We make garden machines and run our own moulding, assembly and test lines.
Customers with family gardens want a battery lawn mower that works alone, finds its way by satellite positioning and watches for obstacles with a camera, with no wire in the ground.

1. We plan 50,000 a year and will pay for tooling. It sells in the upper middle of the market: cost matters in every part, but not ahead of reliability.
2. It cuts a swath of at least 190 mm. It sets its own cutting height, anywhere from 35 to 50 mm.
3. Along a wall, it leaves no more than 70 mm uncut on its better side.
4. It climbs a 40% grass slope and drives at 0.5 m/s or more on the flat.
5. It works for 4 hours on a charge, at an average draw of 55 W.
6. It charges in our existing dock, made for 21.6 V batteries: 25.2 V, 2.5 A, through two fixed 4 mm pins. They are 40 mm apart, 92 mm above the ground, and stand 40 mm out from the face where the mower's front comes to rest.
7. At most 670 mm long, 520 mm wide, 310 mm high and 20 kg.
8. It stays outdoors all season, in sun and rain, and is hosed down: IP66.
9. One person carries it by one handle, which takes an upward pull of 350 N.
10. It must pass IEC 60335-2-107. A push of under 20 N on top stops wheels and blades. It notices being lifted, and bumps from front, sides and back. Fingers must not reach the blades from outside.
11. The positioning antenna needs open sky. Corrections arrive by 868 MHz radio. The camera sees at least 120° ahead.
12. The owner changes blades and battery with hand tools, without opening the main electronics housing.

The designer's answer:

**What the slope and the wall ask**

I size the drive at the limits: 20 kg on 40%. The slope pulls back with 196 N × 0.371 = 73 N. With 15 N assumed for rolling in grass, two driven wheels of 102.5 mm radius need 88 × 0.1025 / 2 = 4.5 N m each.

The wall decides the plan view. Blades reaching 104.5 mm from their axis cut 209 mm. With the disc in the middle of a body 468 mm wide, 234 − 104.5 = 129.5 mm would stay uncut. I move the disc 70 mm to the right, which leaves 59.5 mm. It lies between the right caster, which sweeps about 63 mm round its stem, and the right rear tyre.

The driven wheels go at the rear, with two free casters in front. A single middle caster would let the mower tip more easily across a slope. Four driven wheels would add two motors that 4.5 N m doesn't call for.

**Wheels without gears**

A small geared motor would give the torque, but its gears wear and make noise, and its output still needs a seal. A 205 mm wheel has room for a 110 × 28 mm hub motor. At 5 N m its air gap carries 5 / (2π × 0.055² × 0.028) = 9.4 kPa of shear, which is modest. I buy stator and magnet ring, rated 5 N m and 7.5 N m peak. At 2 N m/A that is 2.5 A. At 336°/s the mower does 0.6 m/s and the back-EMF is 5.86 × 2 = 11.7 V, well under the battery's voltage.

Two 6002 bearings stand either side of the wheel's mid-plane. The hollow stainless axle doesn't turn, and the motor lead passes through it. Die-cast drum, cover and stator hub are turned only at their seats and joint faces. Flats on the axle are squeezed between a die-cast clamp and a steel saddle. For a drop off a kerb I take five times 86 N, half the mower's weight: 430 N at 52 mm from the saddle's edge, or 22 N m. That pulls up to about 400 N on a clamp screw, which an M4 holds: even soft stainless yields only at 1.8 kN.

**Moving the blades up and down in the wet**

Raising the whole body would mean lifting most of the mower's 173 N through joints that also carry wheel loads. I lift only the cutter. Its motor sits in an aluminium cup that slides in an acetal guide, driven by a Tr8x2 screw rated at 150 N. The screw stands 60 mm off the axis and the guide bears over 53 mm, so the cup would jam only at a friction of 53 / (2 × 60) = 0.44. Acetal on aluminium, at about 0.25, stays well below that. The cup fills the guide at both ends of its 30 mm stroke, from 60 to 30 mm of cutting height.

A sliding lip seal would meet grit and grass juice. A rolling EPDM boot closes the gap instead, and nothing rubs in it.

Three blades swing on a 190 mm disc at 2,800 rpm. Each weighs about 3 g and pulls 0.003 × 0.0885 × 293² = 23 N. Glass-filled nylon carries that, with brass inserts for the blade screws: 23 / (5 × 6) = 0.8 MPa of some 100. The guard moves with the disc, so its edge stays 12 mm below the blades at every height, all round. An edge raised to 5 mm at the back would drag less in tall grass, but leave a hand or a foot 7 mm more room under it. Combs with 10 mm slots let grass in at front and back.

**A shell that feels, and is also the handle**

Switches behind a front bumper would miss the sides and the back. I let the whole shell float on four sliders, 5 mm fore and aft, and 5 mm sideways at the front mounts. A magnet under the nose moves over a three-axis Hall sensor inside the sealed lid. The return springs work out at 1.3 N/mm each, so full travel takes 4 × 1.3 × 5 = 26 N, far less than the wheels' 98 N at rated torque.

The handle belongs to this shell, so its pull passes through the mounts. With the body held level, 350 N at x 545 puts 350 × 390 / 205 = 666 N on the rear pair, 333 N each. The dome's notch cuts the shell's shoulder just ahead of the right rear mount. Four ribs lead the load round it.

Shell, bumper, cover and lid are moulded in ASA for the sun. The tub is glass-filled polypropylene with 4 mm walls. At this volume moulds are the obvious choice, and they ask for draft, even walls and bosses cored for thread-forming screws.

**One sealed box**

Tub and lid meet in one flat plane on a hollow silicone gasket, 3.2 mm high in a 2.4 mm groove. The 14 screws stand outside it. Screws that pass the tub's or the lid's wall get bonded seals, and a membrane vent evens out the pressure.

The antenna sits in a plastic dome on the deck, under a paint that passes radio. The camera has its own pod at the nose, whose finned aluminium foot cools the vision board.

Pressing the stop button takes 7 N at the start and 13 N at the end of its 6 mm. Magnets at both ends work Hall switches through a closed, drained cup. Either switch clears a latch that cuts the wheels and shorts the blade motor without the controller. Off the ground, the casters drop 8 mm and magnets in their stems leave two more switches.

**Energy and wiring**

25.2 V means six lithium cells in series. 220 Wh at 21.6 V needs 10.2 Ah. Four 2.6 Ah cells in parallel would give 10.4 Ah, enough only for a new pack, and a fifth row would take six more cells. I take four 3.5 Ah cells of the same size, at a higher price: 4 × 3.5 × 21.6 = 302 Wh. With both wheels and blades at rated load the shafts take 103 W. At an assumed 70% efficiency that is 147 W. With 15 W for the 5 V rail, a nearly empty pack at 18 V gives 9 A of the 10 A supply, so the efficiency has to be measured.

The tub's looms run along the side walls, clear of the cutter. The blade motor's lead has slack for the stroke. The lid's leads keep a service loop by the battery bay.

**Putting it together**

Wheels, casters, pack, dome and pod are built aside. The tub takes saddles and contacts, then boot, guide, lift motor and cup, then wheels, main board and casters. The lid comes down complete with its shell. Battery, hatch, guard, disc and blades follow from below. The battery plugs itself into the roof of its bay behind four hatch screws, and each blade hangs on one screw with a hexagon socket.

**Check against the brief**

- Volume: the processes suit 50,000 a year. Cost: not costed; parts and moulds have to be priced.
- Swath 209 mm, height 30 to 60 mm: met.
- Uncut strip 59.5 mm: met with the wheel against the wall; steering within 10.5 mm of it is to be tested.
- Slope: torque met straight up, 4.5 of 5 N m; askew, one wheel carries more, which has to be worked out; grip on wet grass to be tested. Speed 0.6 m/s: met.
- Four hours: 302 Wh against 220: met. A pack aged to 80% still holds 242 Wh.
- Dock: voltage and spacing met. The pins reach 40 mm in and press the contacts, at 38 mm, back by 2 mm or more. The bumper's slot leaves each pin only about 1 mm below it, so docking height is to be tested, and the slot made taller to suit wear and tolerances.
- Size 603 × 468 × 274 mm, mass 17.6 kg: met.
- IP66: to be tested.
- Handle at 350 N: to be tested, above all at the notched right shoulder.
- Stop force 13 N: met for a straight push; a press on one end is to be tested.
- Safety standard: missed as long as the guard, the sensing of lifts and bumps and the brakes, all below, are open. The rest is to be tested.
- Fingers: missed. At the highest cut that edge is 48 mm off the ground, and the blades come within 223 − 174.5 = 48.5 mm of the shell's right side, so a finger reaches them from below. A child's also passes the combs. The guard needs a lower edge and narrower slots, still to be worked out.
- Lifting and bumps: missed. Lifting the tail first leaves the casters loaded, so the inertial sensor must see the tilt, but up to 22° that could be a 40% slope, and the blades keep turning. A side push level with the rear mounts hardly turns the shell. These mounts must also give sideways and upward, with a second magnet and Hall sensor that notice such a push and stop the blades at the first pull on the handle; their springs have to be worked out.
- Sky and radio: plastic above the antennas; reception to be tested. Camera 140°: met.
- Blades and battery: met, with hand tools from below.

One miss lies outside the list. There is no mechanical brake: shorted windings let a stopped mower creep down a slope. Each driven wheel needs a spring-applied brake that holds well over 73 × 0.1025 / 2 = 3.7 N m, since on a mower standing askew the free casters let the nose pull downhill and load one wheel more. That load and the brake's room and current have to be worked out. Neither these brakes, the yielding rear mounts nor the closer guard are in the model yet, and all three hold up its release.

design.py (build123d, millimetres) builds the pieces and their assembly, and ends with product, the parts list, where each made piece names the folder of its shop programs. Its other words: bodies: what moves as one, the first standing still; joins: how the copies of a body hold; joints: a tree, each at 0 in the pose drawn; lifted: off the floor for this move; stops: copies that meet at the end of a range; couples: gears, screws, belts and cables; rolls: how it runs on the floor; springs: their two ends; cables: drawn only; order: each copy with the way it comes from, and how far; show: about six seconds of the product at work; along: threaded on before the wire is fixed; slings: cloth or cord fast to two bodies; yearly: how many are made in a year; spec: the ratings, loads, sizes and flows of such a product; turn: leaves its place by turning; drives: what moves each axis; tools: tool points with their payload; unit: two parts of one bought reducer or screw. Part 1 of 4:

FILE: design.py
"""Robotic lawn mower with satellite positioning and a camera pod. x runs from the nose to the tail; the mower's left is -y."""
import functools
import math

from build123d import *


def ring(radius, count, start=0, at=(0, 0)):
    """Evenly spaced places on a circle."""
    return [(at[0] + radius * math.cos(a), at[1] + radius * math.sin(a)) for a in (math.radians(start + 360 * k / count) for k in range(count))]


WALL, CORNER, ROOT = 4, 2, 1  # chassis: wall, radius in its inside corners and at the roots of flanges and collars
SKIN = 3.5  # shell and rear cover
MID = 3  # other large mouldings, and die castings
THIN = 2.4  # small mouldings
DRAFT = math.tan(math.radians(1))
CAST_DRAFT = math.tan(math.radians(3))
SHUT_OFF = math.tan(math.radians(3))  # lean of an edge beside which a mould's halves shut on each other
PILOT = {2.9: 2.3, 3.5: 2.8, 4.2: 3.3, 4.8: 3.8}  # holes for thread-forming screws
CLEAR = {2.9: 3.2, 3.5: 3.9, 4: 4.5, 4.2: 4.6, 4.8: 5.2}
BOARD = 1.6
GATE_ROOM = 0.7  # a piece that lies against another's gate is relieved by so much for the vestige

# Shell: the right half of each crease, from nose to tail. The left half mirrors it.
SKIRT_Z, CHEEK_Z, SKIRT_LEAN = 68, 147, 3
SKIRT = [(8, 0), (11, 60), (25, 127), (53, 174), (102, 201), (172, 215), (258, 223), (333, 223), (385, 208), (452, 184), (524, 157), (568, 114), (582, 56), (584, 0)]
SHOULDER = [(26, 0, 173), (29, 56, 173), (42, 118, 174), (69, 162, 177), (117, 189, 183), (181, 201, 193), (260, 207, 205), (333, 204, 217), (385, 194, 224), (450, 175, 233), (520, 148, 243), (561, 108, 248), (574, 53, 249), (576, 0, 249)]
RIDGE = [(95, 0, 214), (96, 41, 214), (102, 83, 215), (119, 114, 218), (152, 134, 223), (199, 144, 229), (263, 148, 236), (333, 144, 243), (384, 138, 247), (444, 128, 252), (500, 113, 257), (532, 85, 259), (541, 42, 259), (542, 0, 259)]
OPENING = [(110, 0, 206), (111, 37, 206), (116, 75, 207), (130, 102, 209), (159, 120, 213), (202, 129, 218), (263, 133, 224), (332, 130, 231), (382, 124, 236), (441, 114, 241), (493, 99, 245), (518, 75, 246), (525, 37, 246), (526, 0, 246)]
FACET = 7  # the station at which the skirt breaks in toward the wheel
BLEND, INNER_BLEND = 5, 2.5  # of shoulder and ridge, each side of the crease
ARCH = [(374, 121), (384, 154), (401, 178), (423, 195), (445, 205), (458, 208)]
HANDLE_EDGE = [(459, 211), (484, 216), (600, 232)]
NOSE_GAP_HALF, NOSE_GAP_Z = 90, 97  # the skirt stops short where the dock's pins come in
SKIRT_TABS, SKIRT_TAB = [(36, 64.5), (158, 63.5)], (9, 2.8)  # x and lower end of the tabs under the bumper's edge; length, thickness
FLOAT, SWAY = 5, 3  # travel of the shell each way: fore and aft, and sideways at the front mounts
SHELL_MAGNET = (65, 0, 173)
# Ribs under the handle's right arm: thickness at the lower edge, and that edge as (distance along the rib, z)
ARM_RIB = (1.8, [(0, 210), (133, 217)])
KNEE_RIB, KNEE_RIB_ANGLE = (2, [(0, 210), (7, 210), (28, 208), (38, 205), (48, 196), (85, 152)]), 146
RIDGE_RIB, RIDGE_RIB_ANGLE = (1.7, [(0, 210), (10, 210), (48, 230)]), -51
CROSS_RIB, CROSS_RIB_X = (1.6, [(126, 238), (146, 210), (200, 172)]), 390

# Bumper: (height, stand-off from the skirt at the nose, stand-off on the flanks)
BUMPER_OUT = [(66, 7.5, 4), (72, 8.25, 4.15), (76, 8.4, 4.2), (77.5, 2.3, 4.2), (80, 2.3, 4.2), (87, 6.2, 4.2), (109, 6.8, 4.2), (113, 3, 1.6)]
BUMPER_IN = [(66, 4.5, 0.1), (73.3, 5, 0.1), (75, 0.1, 0.1), (81, 0.1, 0.1), (89, 3.4, 0.1), (107, 3.8, 0.1), (110, 0.1, 0.1), (113, 0.1, 0.1)]
BUMPER_END, BUMPER_CORNER, GROOVE_FADE = 165, 27, (52, 80)
BUMPER_BEVEL = (5, 2, 0.3)  # of the flanks' ends: forward, outward, down
BUMPER_SCREWS, BUMPER_SEAT = [(-48, 104), (48, 104)], 15.4
PORT_W, PORT_Z = 72, (88.5, 96)  # slot for the dock's charging pins

# Rear cover and grip
COVER_AT, COVER_R, COVER_HALF, COVER_LOW, COVER_LIP = (487, 99), 116, 216, 71, 5.5
COVER_FRONT, COVER_TOP = 484, 215
SCOOP = [(-132, 184, 40), (0, 167, 600), (132, 184, 40), (152, 260, 5), (-152, 260, 5)]  # y, z, radius
SCOOP_BEVEL, COVER_BRACES, BRACE_DEPTH = (9, 3), (90, 110, 130), 10  # bevel: width, depth; braces: heights of the ribs inside the cover
COVER_SCREWS, COVER_LAND = [(x, side * 146) for side in (-1, 1) for x in (491, 513)], 3.4
COVER_RIB_Y, COVER_RIB = 152.8, [(458, 199), (COVER_FRONT, 196), (590, 155)]  # lower edge of the walls inside the wheels
GRIP_X, GRIP_HALF, GRIP_Z, GRIP_SEAT = (528, 562), 80, (222, 240), 232
GRIP_SCREWS = [(545, -58), (545, 0), (545, 58)]

# Deck, in the shell's opening
DECK = [(120, -108, 49), (275, -131, 500), (462, -106, 26), (462, 106, 26), (275, 131, 500), (120, 108, 49)]
DECK_SLOPE, DECK_X, SEAT_Z = 0.095, 115, 208  # the deck passes SEAT_Z at DECK_X; pod and dome stand at SEAT_Z

# Chassis: hidden by the shell
TUB = [(55, -143, 45), (556, -143, 45), (556, 143, 45), (55, 143, 45)]
SPLIT_Z, FLOOR_Z, FRONT_FLOOR_Z, STEP_X = 150, 90, 106, 160
FLANGE_W, FLANGE_T, GROOVE_W, GROOVE_D, GASKET_MID = 7, 4.4, 5.6, 2.4, 2
GASKET_CHANNEL = [(0, 1.1), (1.2, 1), (1.8, 0.3)]  # height and half width
LID_SCREWS = [(44, -55), (44, 55), (565, -60), (565, 60)] + [(x, side * 154) for x in (105, 205, 295, 420, 512) for side in (-1, 1)]
TIER_Z, TIER_SLOPE, TIER_BACK = 168, 0.068, 12  # the lid's lower roof: height at the nose, rise, lean of its back wall
MOUNTS = [(x, side * 170, z, way) for x, z, way in ((155, 174, 1), (360, 204, -1)) for side in (-1, 1)]  # x, y, top of its tower, side of its spring
MOUNT_ROOM, MOUNT_SLEEVE, MOUNT_SPRING = (14.5, 32, 14), 8, (8, 0.9, 24, 34)  # spring: outside, wire, fitted, free
SPRING_Z, SLIDER_SEAT = -8.2, -6.2  # under the top of a tower
MOUNT_PLAY = (2 * SWAY, 2 * SWAY, 0.5, 1.6)  # across each slot: the nose swings about the rear pair, whose right slot takes up the width's tolerance
SLIDER_BOX, THRUST_PAD, MOUNT_BOSS = (16, 21), (28, 3), 9.7  # the shell's bosses stand on the pads
RAIN_AT, RAIN_DISH = (505, 0), (14, 2)  # the dish holds a few drops across the 3 between the pins
RAIN_PINS = [(RAIN_AT[0], side * 3) for side in (-1, 1)]
ARCH_RIBS = (413, 427)  # on the lid's walls, in the wheel arches
CLIPS_X, LOOM_AT, CLIP = (190, 255, 370), (-84, 192), (10, 11)  # the lid's leads: y and z of their loom; a clip's bore, and the reach to its screw
VENT_AT = (215, -95)
CONTACT_X, CONTACT_Y, CONTACT_W, CONTACT_T, CONTACT_NOSE, CONTACT_LOW = 74, 20, 14, 0.6, 38, 84
CONTACT_SLEEVE, SEAL_T = 6, 1  # brass sleeve through the floor; thickness of a bonded seal

# Drive wheels: sizes along the axle count outward from the tyre's inner face
AXLE_X, TYRE_R, TYRE_Y, TYRE_W = 484, 102.5, 164, 58
CARCASS_R, SCALLOP_R, SCALLOP_W, LUGS = 98, 90, 15, 18
RIM_R, RIM_KEYS, CAP_R, CAP_CROWN, STAR_DEPTH, BADGE_R = 85.5, 6, 85, 12, 5, 27
RIM_W, CAP_FOOT, TYRE_STRETCH = TYRE_W - 5, TYRE_W - 2, 1.2  # the tyre's lip lies between rim and cap
CAP_WALL = 2
STAR = [(41, 89, 6), (76, 97.5, 8), (77, 114, 8)]  # one arm: radius, angle, rounding
WHEEL_BOLTS, RIM_BOLT_R, CAP_BOLT_R, COVER_BOLT_R = 5, 27, 76.5, 66.5
HUB_BEARING = (15, 20.4, 21, 32, 9)  # 6002: bore, inner ring, outer ring's bore, outside, width
HUB_BEARING_Z, HUB_SEAL = (-2, 39), (26, 5, -8)  # seal 15 x 26 x 5
STATOR_R, STATOR_BORE, STACK_Z, ROTOR_R, BACK_IRON, TEETH = 55, 36, (13, 41), 61, 3, 27
DRUM_Z, DRUM_R, DRUM_FLANGE_R, PILOT_R = (5, 49), 64.5, 71, 19
AXLE_Z, AXLE_COLLAR, AXLE_SEAT, AXLE_FLATS, AXLE_BORE, BORE_END, LEAD_SLOT = (-61, 48), 20, 18, 12, 7, 13, (6, 7.6, 22)
AXLE_RELIEF, END_PLAY = (14.8, -9), 0.2  # the long end is thinner, so bearing and seal pass it; play at a floating bearing
SLEEVE_Z, SPIGOT_Z, SEAL_GROOVE = (27, 38), 11.5, (59, 6.6, 9.8)  # groove for an O-ring 118 x 2.5
CLAMP_L, CLAMP_AT, CLAMP_BOLTS, SHELF_Y, SHELF_W = 32, -40, [(x, y) for x in (-16, 16) for y in (-8, 8)], 94, 41.5
SADDLE, SADDLE_T, SADDLE_BOLTS, SADDLE_PEGS, PEG = (78, 34), 4, [(x, y) for x in (-30, 30) for y in (-8, 8)], [(-22, 0), (22, 0)], 4
SHELF_Z, WHEEL_LEAD, LEAD_HOLE = TYRE_R + AXLE_FLATS / 2 + SADDLE_T, 4.5, (19, 13)  # the hole passes the lead's plug

# Casters
CASTER_X, CASTER_Y, CASTER_R, CASTER_W, TRAIL = 109, 100, 40, 40, 23
ROD, ROD_BEND, CRANK_Z, CRANK_Y = 8, 10, 86, 31
STEM_TOP, AXLE_TIP, ROD_THREAD, SHIM = 148.5, 21, (11, 13), 0.5  # M8 on the stem and on the axle
DROP, STEM_MAGNET, STEM_POCKET = 8, (4, 4), 4.1  # off the ground a caster drops, and its magnet leaves the lift sensor
BUSH = (ROD + 0.3, 10, 6, 15, 1)  # bore, outside, length, flange and its thickness; pressed in, it still lets the stem fall
CASTER_RIM, HUBCAP_R = 32, 15.5
SMALL_BEARING = (8, 11.5, 12, 19, 6)  # 698
SMALL_SEAT_R, TREAD_GRIP = SMALL_BEARING[3] / 2 - 0.045, 0.65
STEM_NUT_Z = STEM_TOP - ROD_THREAD[0]  # the nut is run down to the thread's end
HOUSING_Z, WHEEL_BEARING_Z, COLLAR = (FRONT_FLOOR_Z - MID, STEM_NUT_Z - DROP - BUSH[4]), 4, (14, 6)
HOUSING_BOLT_R, TOWER_R, TOWER_TOP = 20, 8.7, STEM_TOP + 1

# Cutting unit, drawn at the highest cut
CUT_AT, CUT_Z, LIFT = (290, 70), 60, 30
BLADES, PIVOT_R, BLADE, BLADE_HOLE, BLADE_EYE = 3, 82, (32, 18, 0.8), 6.2, 9.5
DISC_R, DISC_Z, HUB_Z, HUB_R, HUB_BOLT_R = 95, 61.2, (63, 66, 73, 81), (7, 20, 10), 15
GUARD, GUARD_CORNER, GUARD_LOW = (222, 228), 95, 48
COMB_SLOTS, COMB_PITCH, COMB_SLOT = 6, 18, 10  # grass passes, a finger doesn't
CUP_R, CUP_Z, CUP_FLANGE, GUARD_BOLT_R = 42, (82, 190), (47, 4), 34
GUIDE_BOLT_R, GUIDE_FLANGE_R, GUIDE_PLAY = 65, 57, 0.2
BOOT_WALL, BOOT_R, BOOT_TOP, BOOT_RIM, CUFF = 1, 50.2, 101.5, (53.2, 2), (40, 4)  # rim: radius, free thickness; the cuff's rebate in the cup: radius, height
WELL_Z = CUP_Z[0] + WALL  # the ledge in the tub's floor that the boot's rim lies on
GUIDE_TOP = CUP_Z[1] - CUP_FLANGE[1] - LIFT
MOTOR_R, MOTOR_L, MOTOR_BOLT_R, SHAFT = 26, 62, 18, 8
SCREW_OFF, ROD_OFF, HOME_OFF, LEAD, GEARBOX_Z = 60, 58, 57, 2, (106, 112, 128)
GEARBOX_BOLTS = [(side * 21, y - SCREW_OFF) for side in (-1, 1) for y in (-2, -24)]
GUIDE_BOLTS, MOTOR_BOLTS, NUT_BOLTS = ring(GUIDE_BOLT_R, 4, 45), ring(MOTOR_BOLT_R, 4, 45), [(-8, -SCREW_OFF), (8, -SCREW_OFF)]
HOME_Z, HOME_BOLT, SET_SCREW_Z = GUIDE_TOP - 10, (HOME_OFF, -11), 77

# Dome
DOME_AT, DOME_R, BOWL_R, RING_Z, BAND_Z, DOME_TOP = (259, 101), 111, (96, 105), (236, 240), 248, 264
CROWN_R, PANEL_R, PANEL_Z, KEY_BAR = 66, 57, 257, (18, 62, 2.5)
GLUE_CHANNEL = 2.6  # round the panel's seat; the panel's gate lies over it
DOME_BOARD_R, DOME_BOARD_Z, DOME_BOLT_R, DOME_GASKET = 95, 228, 80, (200.4, 3, 2)  # gasket: bore, section, squeezed height
DOME_PORT, PORT_R = (-28, -62), 8
BOWL_SCREWS = [(42, -61), (-42, 8), (42, 8), *ring(17, 3, 90, DOME_PORT)]  # three stand close round the port's seal

# Stop button
STOP_AT, STOP_SIZE, STOP_TOP, STOP_Z, STOP_TRAVEL = (300, -70), (38, 82), 240, 216, 6
STOP_FLOOR, STOP_FILLET = STOP_Z - 2 - STOP_TRAVEL, 1  # in the corners of button and cup
STOP_SPRING, STOP_POSTS = (9, 0.7, STOP_TOP - THIN - STOP_FLOOR, 36), [(0, -16), (0, 16)]  # the posts seat the springs and take the board's screws
STOP_MAGNETS = [(0, -29), (0, 29)]  # one near each end, so a press on either end trips
DRAIN, DRAIN_Y = (3.5, 5), (-116.5, -128)  # tube from the cup's floor out through the deck's wall

# Camera pod
POD = [(64, -71, 33), (175, -71, 22), (175, 4, 60), (143, 71, 22), (64, 71, 33)]
POD_TOP, POD_DECK_Z, POD_SEAM, POD_HEM, POD_WAVE = 261, 224, (236, 248), (211, 221), (76, 120)
POD_CAP, POD_CAP_TOP = (69, 150, 65), 274
POD_SCREWS, POD_FEET, POD_PORT = [(90, -52), (90, 52), (158, -52), (134, 48)], [(134, -36), (160, -28), (134, 28), (160, 4)], (146, -10)
WINDOW_HALF, WINDOW_X, WINDOW_Z, WINDOW_FLANGE, FIN_PITCH = 28, (64.6, 66.9, 68.1), (228, 251), 1.4, 8
VISION_BOARD, VISION_Z, CAMERA_X = (94, 136, -40, 40), 229, 83
CAMERA_SCREWS = [(79, -16), (79, 16)]
VISION_SCREWS = [(x, side * 4 * FIN_PITCH) for x in (99, 131) for side in (-1, 1)]

# Battery bay and pack: 6 in series, 4 in parallel
BAY_AT, BAY, BAY_Z = (473, 0), (130, 90), (58, 146)
HATCH_SCREWS = [(x, y) for x in (-52, 52) for y in (-56.5, 56.5)]
CELL_PITCH, CELL_ROWS, CELL_Z, STRIP_T, PAD_T, PAD_FREE = 20, (6, 4), 63.6, 0.3, 2, 3
PACK, PACK_Z, PACK_WALL, PACK_PORT, SPACER_Z, SPACER_T = (126, 86), (59.5, 142), 1.8, (-52, -24), 116, 3
HEADER, SOCKET_HOLE = (10.4, 16, 8), (9, 13.6)  # blind-mate connector: header on the pack, window for its socket in the bay's roof
PACK_RIBS = (-40, 0, 40)  # on its lid and on the hatch: the pack is held between them
BMS_Z = CELL_Z + 65 + STRIP_T + PAD_T

# Boards
MAIN_BOARD, MAIN_Z = (428, 546, -69, 69), 156
MAIN_SCREWS = [(x, y) for x in (434, 484, 534) for y in (-36, 36)]
VISION_CHIP = (118, 16)
NOSE_BOARD, NOSE_Z, NOSE_SCREWS = (61, 115, -105, 105), 153, [(88, -84), (88, 0), (88, 84)]
STOP_BOARD, STOP_SOCKET = (-14, 14, -36, 36), (0, 0)
BMS_BOARD, BMS_PINS, BMS_HOLE = (-60, 60, -36, 36), [(x, y) for x in (-40, 5, 50) for y in (-31, 31)], 2.7
CELL_LEADS, CELL_TAPS = [(-50, 20), (50, -20)], [(k * CELL_PITCH, 0) for k in range(-2, 3)]  # where the strips are wired to the pack board
SPACER_POSTS, SPACER_POST = [(2 * k * CELL_PITCH, side * CELL_PITCH) for k in (-1, 0, 1) for side in (-1, 1)], 6  # they carry the board, and stand on the case's floor
PROBES, PROBE_Z = [(-CELL_PITCH, CELL_PITCH), (CELL_PITCH, CELL_PITCH)], (90, 102)  # gaps between cells in which a thermistor lies
# Mated plug and socket pairs: length, width, height. Each signal lead has a plug of its own size.
PLUGS = {"Motor plug": (15.7, 7.4, 17), "Battery plug": (12.7, 7.4, 17), "Charge plug": (7.4, 5.8, 10), **{f"Plug {ways}": (2 * ways + 2, 4.5, 8) for ways in range(2, 9)}}
# Where each stands on the main board: kind, x, y, turn
SOCKETS = {"battery": ("Battery plug", 449, -24, 90), "blade": ("Motor plug", 436, 56, -90), "left": ("Motor plug", AXLE_X + 14, -46, 0), "right": ("Motor plug", AXLE_X + 14, 46, 0),
           "charge": ("Charge plug", 433, -48, 90), "rain": ("Plug 2", 541, 0, 90), "home": ("Plug 3", 432, 24, 90), "stop": ("Plug 4", 489, -64, 0), "pod": ("Plug 5", 475, -64, 0),
           "lift": ("Plug 6", 432, -4, 90), "dome": ("Plug 7", 458, -64, 0), "nose": ("Plug 8", 439, -64, 0)}
NOSE_SOCKET, VISION_SOCKET, FLEX_SOCKET, ANTENNA_AT, AERIAL_AT = (90, -25), (124, -10), (101, 0), (-46, 0), (62, -7)


def shifted(places, by):
    return [(x + by[0], y + by[1], *rest) for x, y, *rest in places]


def oblong(x0, x1, y0, y1, radius):
    return [(x0, y0, radius), (x1, y0, radius), (x1, y1, radius), (x0, y1, radius)]


def centred(size, radius, at=(0, 0)):
    return shifted(oblong(-size[0] / 2, size[0] / 2, -size[1] / 2, size[1] / 2, radius), at)


def outline(corners, z=0, inset=0):
    """The rounded outline through corners (x, y, radius), counter-clockwise, drawn in by inset."""
    points, arcs = [Vector(x, y, z) for x, y, _ in corners], []
    for k, corner in enumerate(points):
        a, b = (corner - points[k - 1]).normalized(), (points[(k + 1) % len(points)] - corner).normalized()
        turn = math.atan2(a.cross(b).Z, a.dot(b))
        corner = corner + Vector(0, 0, 1).cross(a + b) * (inset / (1 + a.dot(b)))
        reach = max(corners[k][2] - math.copysign(1, turn) * inset, 0.5) * math.tan(abs(turn) / 2)
        arcs.append(Edge.make_tangent_arc(corner - a * reach, a, corner + b * reach))
    return Wire([edge for k, arc in enumerate(arcs) for edge in (arc, Edge.make_line(arc @ 1, arcs[(k + 1) % len(arcs)] @ 0))])


def tapered(corners, *levels):
    """A solid on that outline through levels (z, inset)."""
    return Solid.make_loft([outline(corners, z, inset) for z, inset in levels], ruled=True)


def drafted(corners, root, tip, inset=0, draft=DRAFT):
    """A solid on that outline, which narrows by its draft from height root to height tip."""
    return tapered(corners, (root, inset), (tip, inset + draft * abs(tip - root)))


def slab(corners, z0, z1, inset=0):
    return Solid.extrude(Face(outline(corners, z0, inset)), (0, 0, z1 - z0))


def brick(x0, x1, y0, y1, z0, z1):
    return Solid.make_box(x1 - x0, y1 - y0, z1 - z0, Plane((x0, y0, z0)))


def spun(*profile, at=(0, 0)):
    """A profile of (radius, z) revolved about an upright axis."""
    return Solid.revolve(Face(Wire.make_polygon([(r, 0, z) for r, z in profile])), 360, Axis.Z).translate((*at[:2], 0))


def pegs(places, d, tip, root, draft=0.0):
    """Round bosses or holes, d across at height tip, widening by draft toward height root."""
    return [spun((0, tip), (d / 2, tip), (d / 2 + draft * abs(root - tip), root), (0, root), at=place) for place in places]


def across(profile, half=300):
    """A side profile, given as (x, z) corners or as a wire in the XZ plane, drawn across the mower."""
    wire = profile if isinstance(profile, Wire) else Wire.make_polygon([(x, 0, z) for x, z in profile])
    return Solid.extrude(Face(wire).translate((0, -half, 0)), (0, 2 * half, 0))


def cut(*shapes):
    add([solid for shape in shapes for solid in (shape if isinstance(shape, list) else [shape])], mode=Mode.SUBTRACT)


def pilots(places, size, mouth, bottom):
    """Cored holes for thread-forming screws, which narrow from height mouth to height bottom."""
    return pegs(places, PILOT[size] + 0.1, mouth, bottom, -0.6 * DRAFT)


def screw_bosses(places, size, tip, root, bottom, d=None):
    """Bosses from height root to height tip, cored for thread-forming screws as far as height bottom."""
    add(pegs(places, d or round(2.1 * size, 1), tip, root, DRAFT))
    cut(pilots(places, size, tip, bottom))


def rounded(solid, radius, end):
    """The solid with the rim of its lowest (end 0) or highest (end -1) face rounded."""
    solid = solid.solid()
    return solid.fillet(radius, solid.faces().sort_by(Axis.Z)[end].outer_wire().edges())


def sharp(solid, inside):
    """The solid's inside corners, or its outside edges."""
    sides, found = {}, ShapeList()
    for face in solid.faces():
        for edge in face.edges():
            sides.setdefault(edge, []).append(face)
    for edge, faces in sides.items():
        a, b = (face.normal_at(edge @ 0.5) for face in (faces[0], faces[-1]))
        if a.get_angle(b) > 20 and (a.cross(b).dot(edge % 0.5) < 0) == inside:
            found.append(edge)
    return found


def at_height(edges, z):
    return ShapeList(edge for edge in edges if all(abs((edge @ u).Z - z) < 0.01 for u in (0, 0.5, 1)))


def sewn(faces):
    solid = Solid(Shell(faces))
    return solid if solid.volume > 0 else Solid(solid.wrapped.Reversed())


def bands(loops):
    """The ruled faces from each loop to the next."""
    return [Face.make_surface_from_curves(a, b) for lower, upper in zip(loops, loops[1:]) for a, b in zip(lower, upper)]


# ---- Shell

def shell_stations():
    """Skirt's edge, cheek's foot, shoulder, ridge and opening as rings of points; a ring starts at the nose and runs down the left side."""
    mirrored = lambda half: [Vector(x, -y, z) for x, y, z in half] + [Vector(x, y, z) for x, y, z in half[-2:0:-1]]
    skirt = mirrored([(x, y, SKIRT_Z) for x, y in SKIRT])
    cheek = [p + Vector(0, 0, 1).cross(heading(skirt, k)) * SKIRT_LEAN + Vector(0, 0, CHEEK_Z - SKIRT_Z) for k, p in enumerate(skirt)]
    return [skirt, cheek, mirrored(SHOULDER), mirrored(RIDGE), mirrored(OPENING)]


def heading(points, k):
    return ((points[k] - points[k - 1]).normalized() + (points[(k + 1) % len(points)] - points[k]).normalized()).normalized()


def shell_loop(points, creased=False):
    """A ring of points as a front and a rear curve, which meet at the skirt's facets."""
    guide, count, edges = shell_stations()[2], len(points), []
    for span in (range(-FACET, FACET + 1), range(FACET, count - FACET + 1)):
        steps = [0.0]
        for k in span[1:]:
            steps.append(steps[-1] + (guide[k] - guide[k - 1]).length)
        first, last = (points[span[1]] - points[span[0]]) / steps[1], (points[span[-1]] - points[span[-2]]) / (steps[-1] - steps[-2])
        if not creased:
            first, last = heading(points, span[0]) * first.length, heading(points, span[-1]) * last.length
        edges.append(Edge.make_spline([points[k] for k in span], [first, last], parameters=steps, scale=False))
    return edges


def shell_inside(depth):
    """The rings of the surface that lies depth under the skin."""
    rings, inner = shell_stations(), []
    for i, points in enumerate(rings):
        inner.append([])
        for k, p in enumerate(points):
            a, b = (heading(points, k).cross(rings[j + 1][k] - rings[j][k]).normalized() for j in (max(i - 1, 0), min(i, len(rings) - 2)))
            step = (a + b) * (depth / (1 + a.dot(b)))
            inner[-1].append(p - (step if i else Vector(step.X, step.Y)))
    return inner


@functools.cache
def shell_skin(depth=0):
    """The faces of the skin, or of a surface depth under it, with shoulder and ridge blended, and the loops at the skirt's edge and at the opening."""
    rings, blend = (shell_inside(depth), BLEND + (INNER_BLEND - BLEND) * depth / SKIN) if depth else (shell_stations(), BLEND)
    last, faces = shell_loop(rings[1], True), bands([shell_loop(rings[0], True), shell_loop(rings[1], True)])
    for i in (2, 3):
        before, after = ([p + (q - p).normalized() * blend for p, q in zip(rings[i], rings[j])] for j in (i - 1, i + 1))
        loops = [shell_loop(points) for points in (before, [(a + b) / 4 + p / 2 for a, b, p in zip(before, after, rings[i])], after)]
        faces += bands([last, loops[0]]) + list(Shell.make_loft([Wire(loop) for loop in loops]).faces())
        last = loops[-1]
    return faces + bands([last, shell_loop(rings[4])]), shell_loop(rings[0], True), shell_loop(rings[4])


@functools.cache
def shell_room(depth):
    """The solid under the skin, or under a surface depth below it, with the opening sunk and floored."""
    (faces, edge, rim), opening = shell_skin(depth), shell_skin()[2]
    if depth:
        faces = faces + bands([rim, opening])
    points = shell_stations()[4]
    floor = shell_loop([Vector(p.X, p.Y, SEAT_Z - 18) + Vector(0, 0, 1).cross(heading(points, k)).project_to_plane(Plane.XY) * 8 for k, p in enumerate(points)])
    return sewn([*faces, *bands([opening, floor]), Face(Wire(edge)), Face(Wire(floor))])


def shell_reliefs():
    """What is open from below: wheel arches with the handle's underside, and the gap behind the bumper."""
    curve = Edge.make_spline([(x, 0, z) for x, z in ARCH], [(SHUT_OFF, 0, 1), (1, 0, 0.2)])
    rest = [ARCH[-1], *HANDLE_EDGE, (700, HANDLE_EDGE[-1][1]), (700, 0), (ARCH[0][0] - SHUT_OFF * ARCH[0][1], 0), ARCH[0]]
    arch = across(Wire([curve, *Wire.make_polygon([(x, 0, z) for x, z in rest], close=False).edges()]))
    return [arch, drafted(oblong(-100, 60, -NOSE_GAP_HALF, NOSE_GAP_HALF, 8), 0, NOSE_GAP_Z, 0, 3 * DRAFT)]


def skirt_tabs():
    edge, tabs = shell_skin()[1][0], []
    for x, low in SKIRT_TABS:
        for point in edge.intersect(Plane.YZ.offset(x)).vertices():
            along = edge.tangent_at(Vector(point))
            frame = Plane((point.X, point.Y, 0), x_dir=(along.X, along.Y, 0), z_dir=(0, 0, 1))
            tabs.append(frame * drafted(centred(SKIRT_TAB, 1, (0, SKIN / 2)), SKIRT_Z + 1, low, 0, 2 * DRAFT))
    return tabs


def shell_notches():
    """Room for the dome and the pod, with the shell's float."""
    dome = spun((0, SEAT_Z - 12), (BOWL_R[0] + 2, SEAT_Z - 12), (DOME_R + 7, RING_Z[1]), (DOME_R + 7 + SHUT_OFF * (300 - RING_Z[1]), 300), (0, 300), at=DOME_AT)
    return [dome, drafted(oblong(72, 190, -77, 77, 28), 300, SEAT_Z - 22, -5.4, SHUT_OFF)]


def handle_ribs():
    """Where the dome's notch cuts the shoulder, they lead the handle's pull to the rear mount's boss and on into ridge and cheek."""
    (x, y, *_), (back, arm), rise, ribs = MOUNTS[3], COVER_SCREWS[2], 70, []
    arm_angle = math.degrees(math.atan2(arm - y, back - x))
    for start, angle, (tip, edge) in (((x, y), arm_angle, ARM_RIB), ((x, y), KNEE_RIB_ANGLE, KNEE_RIB), ((x, y), RIDGE_RIB_ANGLE, RIDGE_RIB), ((CROSS_RIB_X, 0), 90, CROSS_RIB)):
        root = tip + DRAFT * rise
        sections = [Wire.make_polygon([(at, -tip / 2, z), (at, tip / 2, z), (at, root / 2, z + rise), (at, -root / 2, z + rise)]) for at, z in edge]
        ribs.append(Pos(*start) * Rot(0, 0, angle) * Solid.make_loft(sections, ruled=True))
    return ribs


@functools.cache
def shell_bosses():
    """Bosses under the skin for mounts, rear cover, grip and magnet, with their ribs, and the holes in them."""
    roof = lambda x, y: max(p.Z for p, _ in shell_room(SKIN).find_intersection_points(Axis((x, y, 0), (0, 0, 1))))
    rows = [(x, y, z + THRUST_PAD[1], MOUNT_BOSS, 4.2) for x, y, z, _ in MOUNTS] + [(x, y, COVER_TOP, 9.6, 4.8) for x, y in COVER_SCREWS] + [(x, y, GRIP_SEAT, 8.8, 4.2) for x, y in GRIP_SCREWS]
    posts = [pegs([(x, y)], d, z, roof(x, y) + 9, DRAFT * 0.7)[0] for x, y, z, d, _ in rows + [(*SHELL_MAGNET, 13, None)]]
    for k, (x, y, z, _) in enumerate(MOUNTS[:3]):  # gussets take a bump; at the right rear mount the handle's ribs do
        posts[k] += Solid.make_loft([outline(centred(size, 0.6, (x, y)), height) for size, height in (((13, 1.6), z + THRUST_PAD[1] + 3), ((42, 2.4), roof(x, y) + 8))], ruled=True)
    bosses = [post & shell_room(SKIN / 2) for post in posts + handle_ribs()]
    low, high = SHELL_MAGNET[2], roof(*SHELL_MAGNET[:2]) - 1
    holes = [pilots([(x, y)], size, z - 1, roof(x, y))[0] for x, y, z, _, size in rows] + [spun((0, low - 1), (5.11, low - 1), (5.05, low + 4), (4.2, low + 4), (3.9, high), (0, high), at=SHELL_MAGNET)]
    return [boss.solid() for boss in bosses], holes


def bumper_pins(d, x0, x1):
    return [Solid.make_cylinder(d / 2, x1 - x0, Plane((x0, y, z), z_dir=(1, 0, 0))) for y, z in BUMPER_SCREWS]


def make_shell():
    (faces, edge, opening), (inner, foot, rim) = shell_skin(), shell_skin(SKIN)
    bosses, holes = shell_bosses()
    with BuildPart() as part:
        add(sewn(faces + bands([edge, foot]) + inner + bands([rim, opening])))
        cut(shell_reliefs())
        add(bosses + skirt_tabs())
        cut(holes, shell_notches(), bumper_pins(8.2, 0, 20))
    return part.part


def bumper_points(z, nose, flank):
    """Points round the nose at height z, standing off the skirt; the bumper grows a little taller toward its ends, for draft."""
    low, high = (shell_loop(points, True)[0] for points in shell_stations()[:2])
    points, middle = [], (BUMPER_OUT[0][0] + BUMPER_OUT[-1][0]) / 2
    for k in range(45):
        u = 0.5 + 0.335 * (k / 22 - 1)
        x = (low @ u).X
        fade = min(max((x - GROOVE_FADE[0]) / (GROOVE_FADE[1] - GROOVE_FADE[0]), 0), 1)
        height = middle + (z - middle) * (1 + (x - BUMPER_END) / 2200)
        on_skirt = low @ u + (high @ u - low @ u) * ((height - SKIRT_Z) / (CHEEK_Z - SKIRT_Z))
        points.append(on_skirt + (low % u).cross(Vector(0, 0, 1)) * (nose + (flank - nose) * fade * fade * (3 - 2 * fade)))
    return points


def bumper_curve(points):
    return Edge.make_spline(points, parameters=list(range(len(points))))


def bumper_body(rows):
    """The solid inside a stack of bumper curves."""
    curves = [[bumper_curve(bumper_points(*row))] for row in rows]
    ends = [Face(Wire.make_polygon([curve @ end for curve, in curves])) for end in (0, 1)]
    return sewn(bands(curves + curves[:1]) + ends)


def bumper_side():
    """The bumper's side outline, which rounds, ends and bevels its flanks."""
    top, corner, land = BUMPER_OUT[-1][0] + 0.3, BUMPER_CORNER, BUMPER_OUT[-1][2]
    arc = Edge.make_tangent_arc((BUMPER_END, 0, top - corner), (0, 0, 1), (BUMPER_END - corner + 4, 0, top - 0.3))
    rest = [(BUMPER_END - corner + 4, top - 0.3), (BUMPER_END - corner - 30, 180), (-60, 180), (-60, 0), (BUMPER_END, 0), (BUMPER_END, top - corner)]
    body, bevels = across(Wire([arc, *Wire.make_polygon([(x, 0, z) for x, z in rest], close=False).edges()])), []
    on_flank = lambda x, z: bumper_curve(bumper_points(z, land, land)).intersect(Plane.YZ.offset(x)).vertices().sort_by(Axis.Y)
    for side, corners in zip((-1, 1), zip(on_flank(BUMPER_END, BUMPER_OUT[0][0]), on_flank(BUMPER_END, top - corner), on_flank(*rest[0]))):
        a, b, c = (Vector(point) for point in corners)
        flank = Plane(a, z_dir=(b - a).cross(c - a) * -side)
        body = body.split(flank, Keep.BOTTOM)
        bevels.append(Solid.extrude(body.faces().filter_by(flank).first, Vector(-BUMPER_BEVEL[0], side * BUMPER_BEVEL[1], -BUMPER_BEVEL[2]) * 30))
    return body.fuse(*bevels)


def bumper_port():
    return Plane.YZ * drafted(oblong(-PORT_W / 2, PORT_W / 2, *PORT_Z, 3), 0, 11, 0, SHUT_OFF)


def bumper_bosses():
    return [Plane.YZ * peg for peg in pegs(BUMPER_SCREWS, 7.8, BUMPER_SEAT, 6, DRAFT)]


def bumper_pilots():
    return [Plane.YZ * peg for peg in pilots(BUMPER_SCREWS, 3.5, BUMPER_SEAT + 1, 6.2)]


def make_bumper():
    with BuildPart() as part:
        add(bumper_body(BUMPER_OUT + BUMPER_IN[::-1]))
        add(bumper_side(), mode=Mode.INTERSECT)
        add(bumper_bosses())
        cut(bumper_pilots(), bumper_port())
    return part.part


def cover_drum(radius, inset=0):
    """The rear cover's cylinder, its ends drafted toward the tail."""
    sides = drafted(oblong(-COVER_HALF, COVER_HALF, -80, 280, 5), COVER_AT[0] - 120, 620, inset - 2)
    return Solid.make_cylinder(radius, 500, Plane((COVER_AT[0], -250, COVER_AT[1]), z_dir=(0, 1, 0), x_dir=(-1, 0, 0))) & (Plane.YZ * sides)


def cover_lip():
    """The room inside the lip of the cover's ends and scoop; over the top it runs out straight toward the front."""
    radius, lean = COVER_R - COVER_LIP, math.atan(SHUT_OFF)
    x, z = COVER_AT[0] + radius * math.sin(lean), COVER_AT[1] + radius * math.cos(lean)
    arc = Edge.make_tangent_arc((x, 0, z), (1, 0, -SHUT_OFF), (COVER_AT[0], 0, COVER_AT[1] - radius))
    rest = [arc @ 1, (COVER_FRONT - 20, 0, COVER_AT[1] - radius), (COVER_FRONT - 20, 0, z + SHUT_OFF * (x - COVER_FRONT + 20)), arc @ 0]
    return across(Wire([arc, *Wire.make_polygon(rest, close=False).edges()]))


def cover_scoop(inset=0):
    return Plane.YZ * tapered(SCOOP, (COVER_FRONT - 20, inset + 3), (620, inset - 2))


def land_outlines():
    """Hollow lands for the screws, under the handle's arms."""
    return [oblong(COVER_FRONT - 20, x + 8.7, y - 8.7, y + 8.7, 5) for x, y in COVER_SCREWS[1::2]]


def land_pockets():
    return [rounded(tapered(corners, (40, 1.5), (COVER_TOP - COVER_LAND, 3.2)), COVER_LAND / 2, -1) & brick(COVER_FRONT, 700, -300, 300, 0, 300) for corners in land_outlines()]


def cover_ribs():
    """They carry the cover from its lands, and close the view through the wheel arches."""
    (front, _), (back, _) = COVER_RIB[0], COVER_RIB[-1]
    side = across([*COVER_RIB, (back, 230), (front, 230)]) & cover_drum(COVER_R - 1)
    return [Plane.YZ * drafted(oblong(y - 2.2, y + 2.2, 140, 230, 1.5), back, front, 0, 0.5 * DRAFT) & side for y in (-COVER_RIB_Y, COVER_RIB_Y)]


def cover_braces():
    back = lambda z: COVER_AT[0] + math.sqrt((COVER_R - SKIN) ** 2 - (z - COVER_AT[1]) ** 2)
    return [Plane.YZ * drafted(oblong(-COVER_RIB_Y, COVER_RIB_Y, z - 1.1, z + 1.1, 0.8), back(z) + 1.5, back(z) - BRACE_DEPTH) for z in COVER_BRACES]


def cover_outside():
    """The drum, less the scoop with its bevelled rim."""
    body = ((cover_drum(COVER_R) & brick(COVER_FRONT - 3, 700, -300, 300, -50, 300)) - cover_scoop()).solid()
    back = body.faces().sort_by_distance((COVER_AT[0] + COVER_R, 0, COVER_AT[1]))[0]
    rim = [edge for edge in back.edges() if abs((middle := edge @ 0.5).Y) < COVER_RIB_Y and middle.X > COVER_FRONT and middle.Z > SCOOP[1][1] - 10]
    return body.chamfer(*SCOOP_BEVEL, rim, back)


def cover_room():
    """Inside the drum, between the lips of its ends and its scoop."""
    room = ((cover_drum(COVER_R - SKIN, SKIN) & brick(COVER_FRONT - 3, 700, -300, 300, -50, 300)) - cover_scoop(-SCOOP_BEVEL[0])).solid()
    back = room.faces().sort_by_distance((COVER_AT[0] + COVER_R, 0, COVER_AT[1]))[0]
    return room.fillet(SKIN / 3, [edge for edge in back.edges() if (edge @ 0.5).X > COVER_FRONT])


def make_rear_cover():
    with BuildPart() as part:
        add(cover_outside())
        add([drafted(corners, COVER_TOP - 10, COVER_TOP) - cover_scoop() for corners in land_outlines()])
        cut(cover_room(), cover_lip())
        cut(brick(300, COVER_FRONT, -300, 300, -50, 300), brick(300, 700, -300, 300, -50, COVER_LOW))
        add(cover_ribs())
        fillet([edge for edge in sharp(part.part, True) if abs(abs((edge @ 0.5).Y) - COVER_RIB_Y) < SKIN and edge.length > 50], SKIN / 3)
        add(cover_braces())
        cut(land_pockets(), pegs(COVER_SCREWS, CLEAR[4.8], COVER_TOP - 5, COVER_TOP + 1))
    return part.part


def make_grip():
    corners, (low, high) = oblong(*GRIP_X, -GRIP_HALF, GRIP_HALF, 12), GRIP_Z
    with BuildPart() as part:
        add(drafted(corners, high, low, 0, 3 * DRAFT))
        fillet(part.edges().group_by(Axis.Z)[0], 6)
        room = drafted(corners, high, low + THIN, THIN, 3 * DRAFT)
        cut(room.fillet(6 - THIN, room.edges().group_by(Axis.Z)[0]))
        add(pegs(GRIP_SCREWS, 13.4, GRIP_SEAT, low + 1, DRAFT))
        fillet(sharp(part.part, True), THIN / 4)
        cut([rounded(well, 0.5, -1) for well in pegs(GRIP_SCREWS, 9, GRIP_SEAT - THIN, low, DRAFT)], pegs(GRIP_SCREWS, CLEAR[4.2], low, high))
    return part.part


def make_slider():
    """Holds the shell down in a slot of the lid, whose top is at z = 0; the tongue takes the return spring."""
    low, box = SPRING_Z - 1.3, centred(SLIDER_BOX, 3)
    with BuildPart() as part:
        add([drafted(box, low, -WALL - 0.3), slab(oblong(7, 23, -2.4, 2.4, 1), low, SPRING_Z + 1.3)])
        add(spun((0, SLIDER_SEAT), (MOUNT_SLEEVE / 2, SLIDER_SEAT), (MOUNT_SLEEVE / 2, -0.3), (MOUNT_SLEEVE / 2 - 0.3, 0), (0, 0)))
        cut(drafted(box, low, SLIDER_SEAT, 2), pegs([(0, 0)], CLEAR[4.2], low, 0))
    return part.part


def make_thrust_pad():
    """Spans the slot and glides on the tower's top, at z = 0; its collar is pressed on the shell's boss."""
    (d, high), bore = THRUST_PAD, MOUNT_BOSS / 2 - 0.025
    with BuildPart() as part:
        add(spun((CLEAR[4.2] / 2, 0), (d / 2 - 0.5, 0), (d / 2, 0.5), (d / 2 - 0.05, high), (bore + 1.6, high), (bore + 1.55, high + 2), (bore + 0.35, high + 2), (bore + 0.02, high + 1.6), (bore, high), (CLEAR[4.2] / 2, high)))
    return part.part


def coil(outside, wire, fitted, free):
    with BuildPart() as part:
        add(spun((outside / 2 - wire, 0), (outside / 2, 0), (outside / 2, fitted), (outside / 2 - wire, fitted)))
    return part.part


def make_mount_spring():
    return coil(*MOUNT_SPRING)


# ---- Lid with deck

def deck_z(x):
    return SEAT_Z + DECK_SLOPE * (x - DECK_X)


def tier_z(x):
    return TIER_Z + TIER_SLOPE * (x - TUB[0][0])


def under(height, depth):
    return across([(0, 0), (700, 0), (700, height(700) - depth), (0, height(0) - depth)])


def lid_body(depth):
    """The lid's outside, or with depth its room: the lower roof, the deck, and the seats for pod and dome."""
    low = SPLIT_Z + (-1 if depth else 1)
    leaning = [(x - TIER_BACK * (x > 300), y, r) for x, y, r in TUB]
    tier = Solid.make_loft([outline(TUB, low, depth), outline(leaning, 210, depth + 3)], ruled=True) & under(tier_z, depth)
    deck = drafted(DECK, 160, 250, depth - 1) & under(deck_z, depth)
    tier, deck = rounded(tier, 7 - depth, -1), rounded(deck, 5 - depth / 2, -1)
    dome_seat = spun((0, SEAT_Z - depth), (BOWL_R[0] + 2 + depth, SEAT_Z - depth), (DOME_R + 3 + depth, RING_Z[1] + 12), (0, RING_Z[1] + 12), at=DOME_AT)
    pod_seat = drafted(oblong(60, 178, -74, 74, 22), 250, SEAT_Z - depth, -1 - depth)
    by_dome, by_pod = ((deck - rounded(seat, CORNER + depth, 0)).solid() for seat in (dome_seat, pod_seat))
    rim = lambda body: [edge for edge in sharp(body, False) if (edge @ 0.5).Z > SEAT_Z - 2 * WALL]
    deck = by_dome.fillet(2 * CORNER - depth / 2, rim(by_dome)) & (by_pod.fillet(CORNER, rim(by_pod)) if depth else by_pod)
    body = (tier + deck).solid()
    return body.fillet(CORNER + depth, [edge for edge in sharp(body, True) if (edge @ 0.5).Z < SEAT_Z - 2 * WALL])


def stop_outline(grow=0):
    return centred((STOP_SIZE[0] + 2 * grow, STOP_SIZE[1] + 2 * grow), 16 + grow, STOP_AT)


def tower_outline(x, y, way):
    short, long, half = MOUNT_ROOM
    return oblong(*sorted((x - way * short, x + way * long)), y - half, y + half, 2)


DRAIN_PLACE = Pos(STOP_AT[0], DRAIN_Y[0], STOP_FLOOR + DRAIN[0] / 2) * Rot(90, 0, 0)


def drain_hole(length=DRAIN_Y[0] - DRAIN_Y[1]):
    return DRAIN_PLACE * pegs([(0, 0)], DRAIN[1] + 0.1, -0.3 - STOP_FILLET, length)[0]


CLIP_SCREWS, CLIP_Z = [(x, LOOM_AT[0] - CLIP[1]) for x in CLIPS_X], LOOM_AT[1] + CLIP[0] / 2 + 2


def make_lid():
    flange_top, rain_z, (_, long, half) = SPLIT_Z + WALL, tier_z(RAIN_AT[0]), MOUNT_ROOM
    with BuildPart() as part:
        add(lid_body(0))
        add(slab(TUB, SPLIT_Z, flange_top, -FLANGE_W))
        fillet(at_height(sharp(part.part, True), flange_top), ROOT)
        for (x, y, top, way), play in zip(MOUNTS, MOUNT_PLAY):
            corners, side = tower_outline(x, y, way), math.copysign(1, y)
            add(slab(oblong(corners[0][0], corners[1][0], *sorted((side * TUB[2][1], y)), 1), SPLIT_Z, flange_top))
            add(tapered(corners, (SPLIT_Z, -WALL - DRAFT * (top - SPLIT_Z)), (top, -WALL)))
            web = sorted((side * (TUB[2][1] - WALL), y - side * (half + 2)))
            add([drafted(oblong(at - 1.6, at + 1.6, *web, 0.8), flange_top - 1, tier_z(x) - 9) for at in (corners[0][0] + 3, corners[1][0] - 3)])  # webs to the wall
            cut(rounded(tapered(corners, (SPLIT_Z, -DRAFT * (top - WALL - SPLIT_Z)), (top - WALL, 0)), ROOT, -1))  # a larger radius would meet the slider
            cut(slab(centred((MOUNT_SLEEVE + 2 * FLOAT, MOUNT_SLEEVE + play), MOUNT_SLEEVE / 2, (x, y)), top - WALL, top))
            seat = sorted((x + way * (long - 3.5), x + way * (long + 2)))
            add([drafted(oblong(*seat, y + at - 1, y + at + 1, 0.6), top - WALL + 1, top + SPRING_Z - 6) for at in (-5.8, 5.8)])  # the spring's end lies between these ribs
        add(pegs(LID_SCREWS, 13, SPLIT_Z, flange_top) + pegs(LID_SCREWS, 8.8, SPLIT_Z + 15.5, flange_top, DRAFT))
        add([drafted(oblong(x - 1.6, x + 1.6, *sorted((side * (TUB[2][1] - 5), side * (TUB[2][1] + 6))), 0.8), flange_top - 1, tier_z(x) - 7) for x in ARCH_RIBS for side in (-1, 1)])
        cut(lid_body(WALL), pilots(LID_SCREWS, 4.2, SPLIT_Z, SPLIT_Z + 13))
        # the stop button's collar, and round it the rib that its cup is welded to
        add(tapered(stop_outline(), (STOP_Z, -7.6), (240, -8)) - tapered(stop_outline(), (STOP_Z, -5.6), (240, -5.2)) & under(deck_z, 1.5))
        add(tapered(stop_outline(), (STOP_Z, -2.5), (240, -2.9)) & under(deck_z, 1.5))
        cut(tapered(stop_outline(), (STOP_Z, -STOP_FILLET), (STOP_Z + STOP_FILLET, -0.31), (245, -0.7)))  # its mouth clears the root of the button's flange
        screw_bosses(NOSE_SCREWS, 2.9, NOSE_Z + BOARD, tier_z(NOSE_SCREWS[0][0]) - 1.5, NOSE_Z + 12)
        for x, y in CLIP_SCREWS:
            screw_bosses([(x, y)], 4.2, CLIP_Z, deck_z(x) - 1.5, deck_z(x) - WALL)
        add(pegs([RAIN_AT], RAIN_DISH[0] + 3, rain_z - RAIN_DISH[1] - MID, rain_z - 2, DRAFT) + [drafted(centred((7, 13), 3.4, RAIN_AT), rain_z - 3, rain_z - 8)])
        cut(pegs([RAIN_AT], RAIN_DISH[0], rain_z - RAIN_DISH[1], rain_z + 2, 0.3), pegs(RAIN_PINS, 3.05, rain_z - RAIN_DISH[1], 180, 0.6 * DRAFT))
        cut(pegs(shifted(BOWL_SCREWS, DOME_AT), CLEAR[4.2], 200, 215), pegs(POD_FEET, CLEAR[3.5], 200, 215))
        cut(pegs(shifted([DOME_PORT], DOME_AT) + [POD_PORT], 2 * PORT_R, 200, 215), drain_hole())
        cut(pegs([DOME_AT], 10, SEAT_Z - GATE_ROOM, SEAT_Z, 3))  # under the dome base's sprue
    return part.part

def make_clip():
    """P-clip round the loom, which runs along x; its tabs lie under z = 0."""
    bore, reach = CLIP
    loop = Plane((-5, 0, -bore / 2 - 2), z_dir=(1, 0, 0))
    with BuildPart() as part:
        add([Solid.make_cylinder(bore / 2 + 1.2, 10, loop), slab(oblong(-5, 5, -reach - 5, 0, 1), -2, 0)])
        cut(Solid.make_cylinder(bore / 2, 10, loop), pegs([(0, -reach)], CLEAR[4.2], -2, 0))
    return part.part


# ---- Stop button

STOP_SPRINGS = shifted(STOP_POSTS, STOP_AT)


def make_stop_button():
    magnets, low = shifted(STOP_MAGNETS, STOP_AT), STOP_Z - 2
    with BuildPart() as part:
        add(tapered(stop_outline(), (low, 0), (STOP_TOP - 4, 0.3), (STOP_TOP, 5)))
        add(slab(stop_outline(2.4), low, STOP_Z))
        cut(tapered(stop_outline(), (low, 2.2), (STOP_TOP - 5, 2.5), (STOP_TOP - THIN, 5.8)))
        fillet(sharp(part.part, True), STOP_FILLET)
        add(pegs(STOP_SPRINGS, 7, STOP_TOP - 10, STOP_TOP - 1, DRAFT) + pegs(magnets, 10, low, STOP_TOP - 1, DRAFT))
        cut(pegs(STOP_SPRINGS, 3.5, STOP_TOP - THIN, STOP_TOP - 10, DRAFT))
        cut([spun((0, low), (3.1, low), (3.05, low + 3), (2.5, low + 3), (2.2, STOP_TOP - THIN), (0, STOP_TOP - THIN), at=place) for place in magnets])
    return part.part


STOP_BOARD_Z = STOP_FLOOR - 4 - BOARD


def make_stop_cup():
    """Closes the deck under the button and carries its sensor board."""
    with BuildPart() as part:
        add(rounded(tapered(stop_outline(), (STOP_FLOOR - 2, -7.4), (STOP_Z, -7.6)), 2 * STOP_FILLET, 0))
        cut(rounded(tapered(stop_outline(), (STOP_FLOOR, -5.4), (STOP_Z, -5.6)), STOP_FILLET, 0))
        add(pegs(STOP_SPRINGS, 7, STOP_FLOOR + 7, STOP_FLOOR, DRAFT))
        screw_bosses(STOP_SPRINGS, 2.9, STOP_BOARD_Z + BOARD, STOP_FLOOR - 2, STOP_FLOOR + 5)
        cut(drain_hole())
    return part.part


def make_stop_spring():
    return coil(*STOP_SPRING)


# ---- Dome, about its own axis

DOME_BOLTS = ring(DOME_BOLT_R, 4, 45)


def make_dome_base():
    low, high = SEAT_Z, RING_Z[0]
    seat, shelf = DOME_GASKET[0] / 2, high - DOME_GASKET[2]
    with BuildPart() as part:
        with BuildSketch(Plane.XZ) as section:
            Polygon((0, low), (BOWL_R[0], low), (BOWL_R[1], high), (seat + 3.3, high), (seat + 3.2, shelf), (seat - 0.2, shelf), (seat - 0.4, shelf - 5),
                    (BOWL_R[0] - 2.2, low + MID), (0, low + MID), align=None)
            fillet(section.vertices().sort_by_distance((BOWL_R[0], low))[0], 1.5 * MID)
            fillet(section.vertices().sort_by_distance((BOWL_R[0] - MID, low + MID))[0], MID / 2)
        revolve(axis=Axis.Z)
        add(pegs(DOME_BOLTS, 12.4, DOME_BOARD_Z, low + 1, DRAFT) + pegs(BOWL_SCREWS, 8.8, low + 16.5, low + 1, DRAFT))
        fillet(at_height(sharp(part.part, True), low + MID), MID / 4)
        cut(pegs(DOME_BOLTS, 7.6, DOME_BOARD_Z - THIN, low, DRAFT), pilots(BOWL_SCREWS, 4.2, low, low + 14), pegs([DOME_PORT], 2 * PORT_R, low, high))
        cut(pegs(DOME_BOLTS, CLEAR[3.5], low, high), port_groove(DOME_PORT))
    return part.part


def port_groove(at):
    """Takes an O-ring 20 x 1.5 round a cable port."""
    return spun((9.7, SEAT_Z), (11.8, SEAT_Z), (11.75, SEAT_Z + 1.15), (9.75, SEAT_Z + 1.15), at=at)


def make_light_ring():
    low, high = RING_Z
    with BuildPart() as part:
        add(spun((BOWL_R[1] - 6.1, low), (DOME_R - 2, low), (DOME_R - 2.04, high), (DOME_R - 3.7, high), (DOME_R - 3.8, high + 2.5),
                 (DOME_R - 5.6, high + 2.5), (DOME_R - 5.8, low + THIN), (BOWL_R[1] - 6, low + THIN)))
    return part.part


def make_dome():
    low, inner, channel = RING_Z[1], DOME_R - MID, PANEL_Z - GATE_ROOM
    with BuildPart() as part:
        with BuildSketch(Plane.XZ) as section:
            Polygon((DOME_R, low), (DOME_R - 0.3, BAND_Z), (CROWN_R, DOME_TOP), (CROWN_R - 4, DOME_TOP), (PANEL_R + 0.1, PANEL_Z + 2.5), (PANEL_R, channel),
                    (PANEL_R - GLUE_CHANNEL, channel), (PANEL_R - GLUE_CHANNEL - 1, PANEL_Z), (PANEL_R - 6, PANEL_Z), (PANEL_R - 6, PANEL_Z - THIN),
                    (PANEL_R + 2, PANEL_Z - THIN), (PANEL_R + 2.6, PANEL_Z + 1), (CROWN_R - 3.4, DOME_TOP - THIN), (CROWN_R - 0.4, DOME_TOP - THIN), (inner - 0.2, BAND_Z - 1.6), (inner, low), align=None)
            fillet([v for v in section.vertices() if (round(v.X, 1), round(v.Y, 1)) in ((DOME_R - 0.3, BAND_Z), (CROWN_R, DOME_TOP), (CROWN_R - 4, DOME_TOP))], 2)
            fillet([section.vertices().sort_by_distance(corner)[0] for corner in ((inner, BAND_Z - 1.6), (CROWN_R - 3.4, DOME_TOP - THIN), (PANEL_R, channel))], THIN / 2)
        revolve(axis=Axis.Z)
        under_skin = spun((0, 220), (inner, 220), (inner, BAND_Z), (CROWN_R, DOME_TOP - 1.2), (0, DOME_TOP - 1.2))
        add([peg & under_skin for peg in pegs(DOME_BOLTS, 7.4, DOME_BOARD_Z + BOARD, DOME_TOP, DRAFT)])
        cut(pilots(DOME_BOLTS, 3.5, DOME_BOARD_Z + BOARD, BAND_Z + 8))
    return part.part


def make_panel():
    """Dark window over display and touch keys."""
    bar, top = centred(KEY_BAR, 4), PANEL_Z + THIN
    with BuildPart() as part:
        add(pegs([(0, 0)], 2 * PANEL_R - 0.4, PANEL_Z, top))
        add(tapered(bar, (top, 0), (top + KEY_BAR[2], 0.8)))
        cut(tapered(bar, (PANEL_Z, 2), (PANEL_Z + KEY_BAR[2], 2.8)))
    return part.part


# ---- Camera pod

def pod_wave(heights):
    """All that lies under the S-shaped line from the pod's front height to its rear height."""
    (x0, x1), (z0, z1) = POD_WAVE, heights
    curve = Edge.make_spline([(x0, 0, z0), (x1, 0, z1)], [(1, 0, 0), (1, 0, 0)])
    return across(Wire([curve, *Wire.make_polygon([(x, 0, z) for x, z in ((x1, z1), (260, z1), (260, 140), (0, 140), (0, z0), (x0, z0))], close=False).edges()]), 150)


def window_outline():
    """Widest at the pod's seam."""
    low, high = ((WINDOW_HALF - SHUT_OFF * (z - POD_SEAM[0]), z) for z in WINDOW_Z)
    return [(side * y, z, POD_SEAM[0] - WINDOW_Z[0]) for side, (y, z) in ((-1, low), (1, low), (1, high), (-1, high))]


def pod_window():
    nose = [(55 + SHUT_OFF * abs(rise), POD_SEAM[0] + rise) for rise in (20, 0, -20)]
    return (Plane.YZ * slab(window_outline(), 50, 69)) & across([*nose, (75, nose[-1][1]), (75, nose[0][1])])


def make_pod_upper():
    with BuildPart() as part:
        add(drafted(POD, POD_SEAM[0] - 1, POD_TOP))
        fillet(part.edges().group_by(Axis.Z)[-1], 3)
        cut(rounded(drafted(POD, POD_SEAM[0] - 1, POD_TOP - THIN, THIN), THIN / 2, -1), pod_wave(POD_SEAM), pod_window())
        cut(slab(oblong(*POD_CAP[:2], -POD_CAP[2], POD_CAP[2], 39), POD_TOP - 0.6, POD_TOP, -0.2))
        cut(slab(oblong(POD_CAP[1] - 3, POD_CAP[1], -3, 3, 1), POD_TOP - 0.6 - GATE_ROOM, POD_TOP))  # under the cap's gate
        screw_bosses(POD_SCREWS, 3.5, POD_DECK_Z + THIN, POD_TOP - 1.5, POD_TOP - THIN - 0.6)
    return part.part


def make_pod_lower():
    ledge = POD_DECK_Z + THIN
    with BuildPart() as part:
        add(drafted(POD, POD_SEAM[1] + 1, POD_HEM[0] - 1, -0.1, 0.7 * DRAFT))
        add(pod_wave(POD_SEAM), mode=Mode.INTERSECT)
        room = drafted(POD, POD_SEAM[1] + 1, ledge, THIN)
        cut(rounded(room, THIN / 2, 0), rounded(drafted(POD, POD_HEM[0] - 1, POD_DECK_Z, THIN), THIN / 2, -1), pod_wave(POD_HEM), pod_window())
        cut(room & brick(POD[0][0], WINDOW_X[2] + 1, -WINDOW_HALF, WINDOW_HALF, ledge, WINDOW_Z[0]))  # the fillet stops short of the window's flange
        cut(slab([(70, -43, 6), (164, -43, 6), (164, 0, 20), (144, 42, 4), (70, 43, 6)], POD_DECK_Z, ledge), pegs(POD_SCREWS, CLEAR[3.5], POD_DECK_Z, ledge))
    return part.part


def make_pod_cap():
    x0, x1, half = POD_CAP
    corners, low = oblong(x0, x1, -half, half, 39), POD_TOP - 0.6
    with BuildPart() as part:
        add(tapered(corners, (low, 0), (POD_TOP + 1.5, 0.1), (POD_CAP_TOP, 24.5)))
        cut(tapered(corners, (low, 3.4), (POD_TOP + 0.5, 3.5), (POD_CAP_TOP - THIN, 25)))
    return part.part


def make_pod_window():
    """Pane for the 140 degree camera; z runs into the pod, where a flange lies behind the shells."""
    with BuildPart() as part:
        add(slab(window_outline(), *WINDOW_X[:2], 0.15))
        add(slab(window_outline(), *WINDOW_X[1:], -WINDOW_FLANGE))
    return part.part
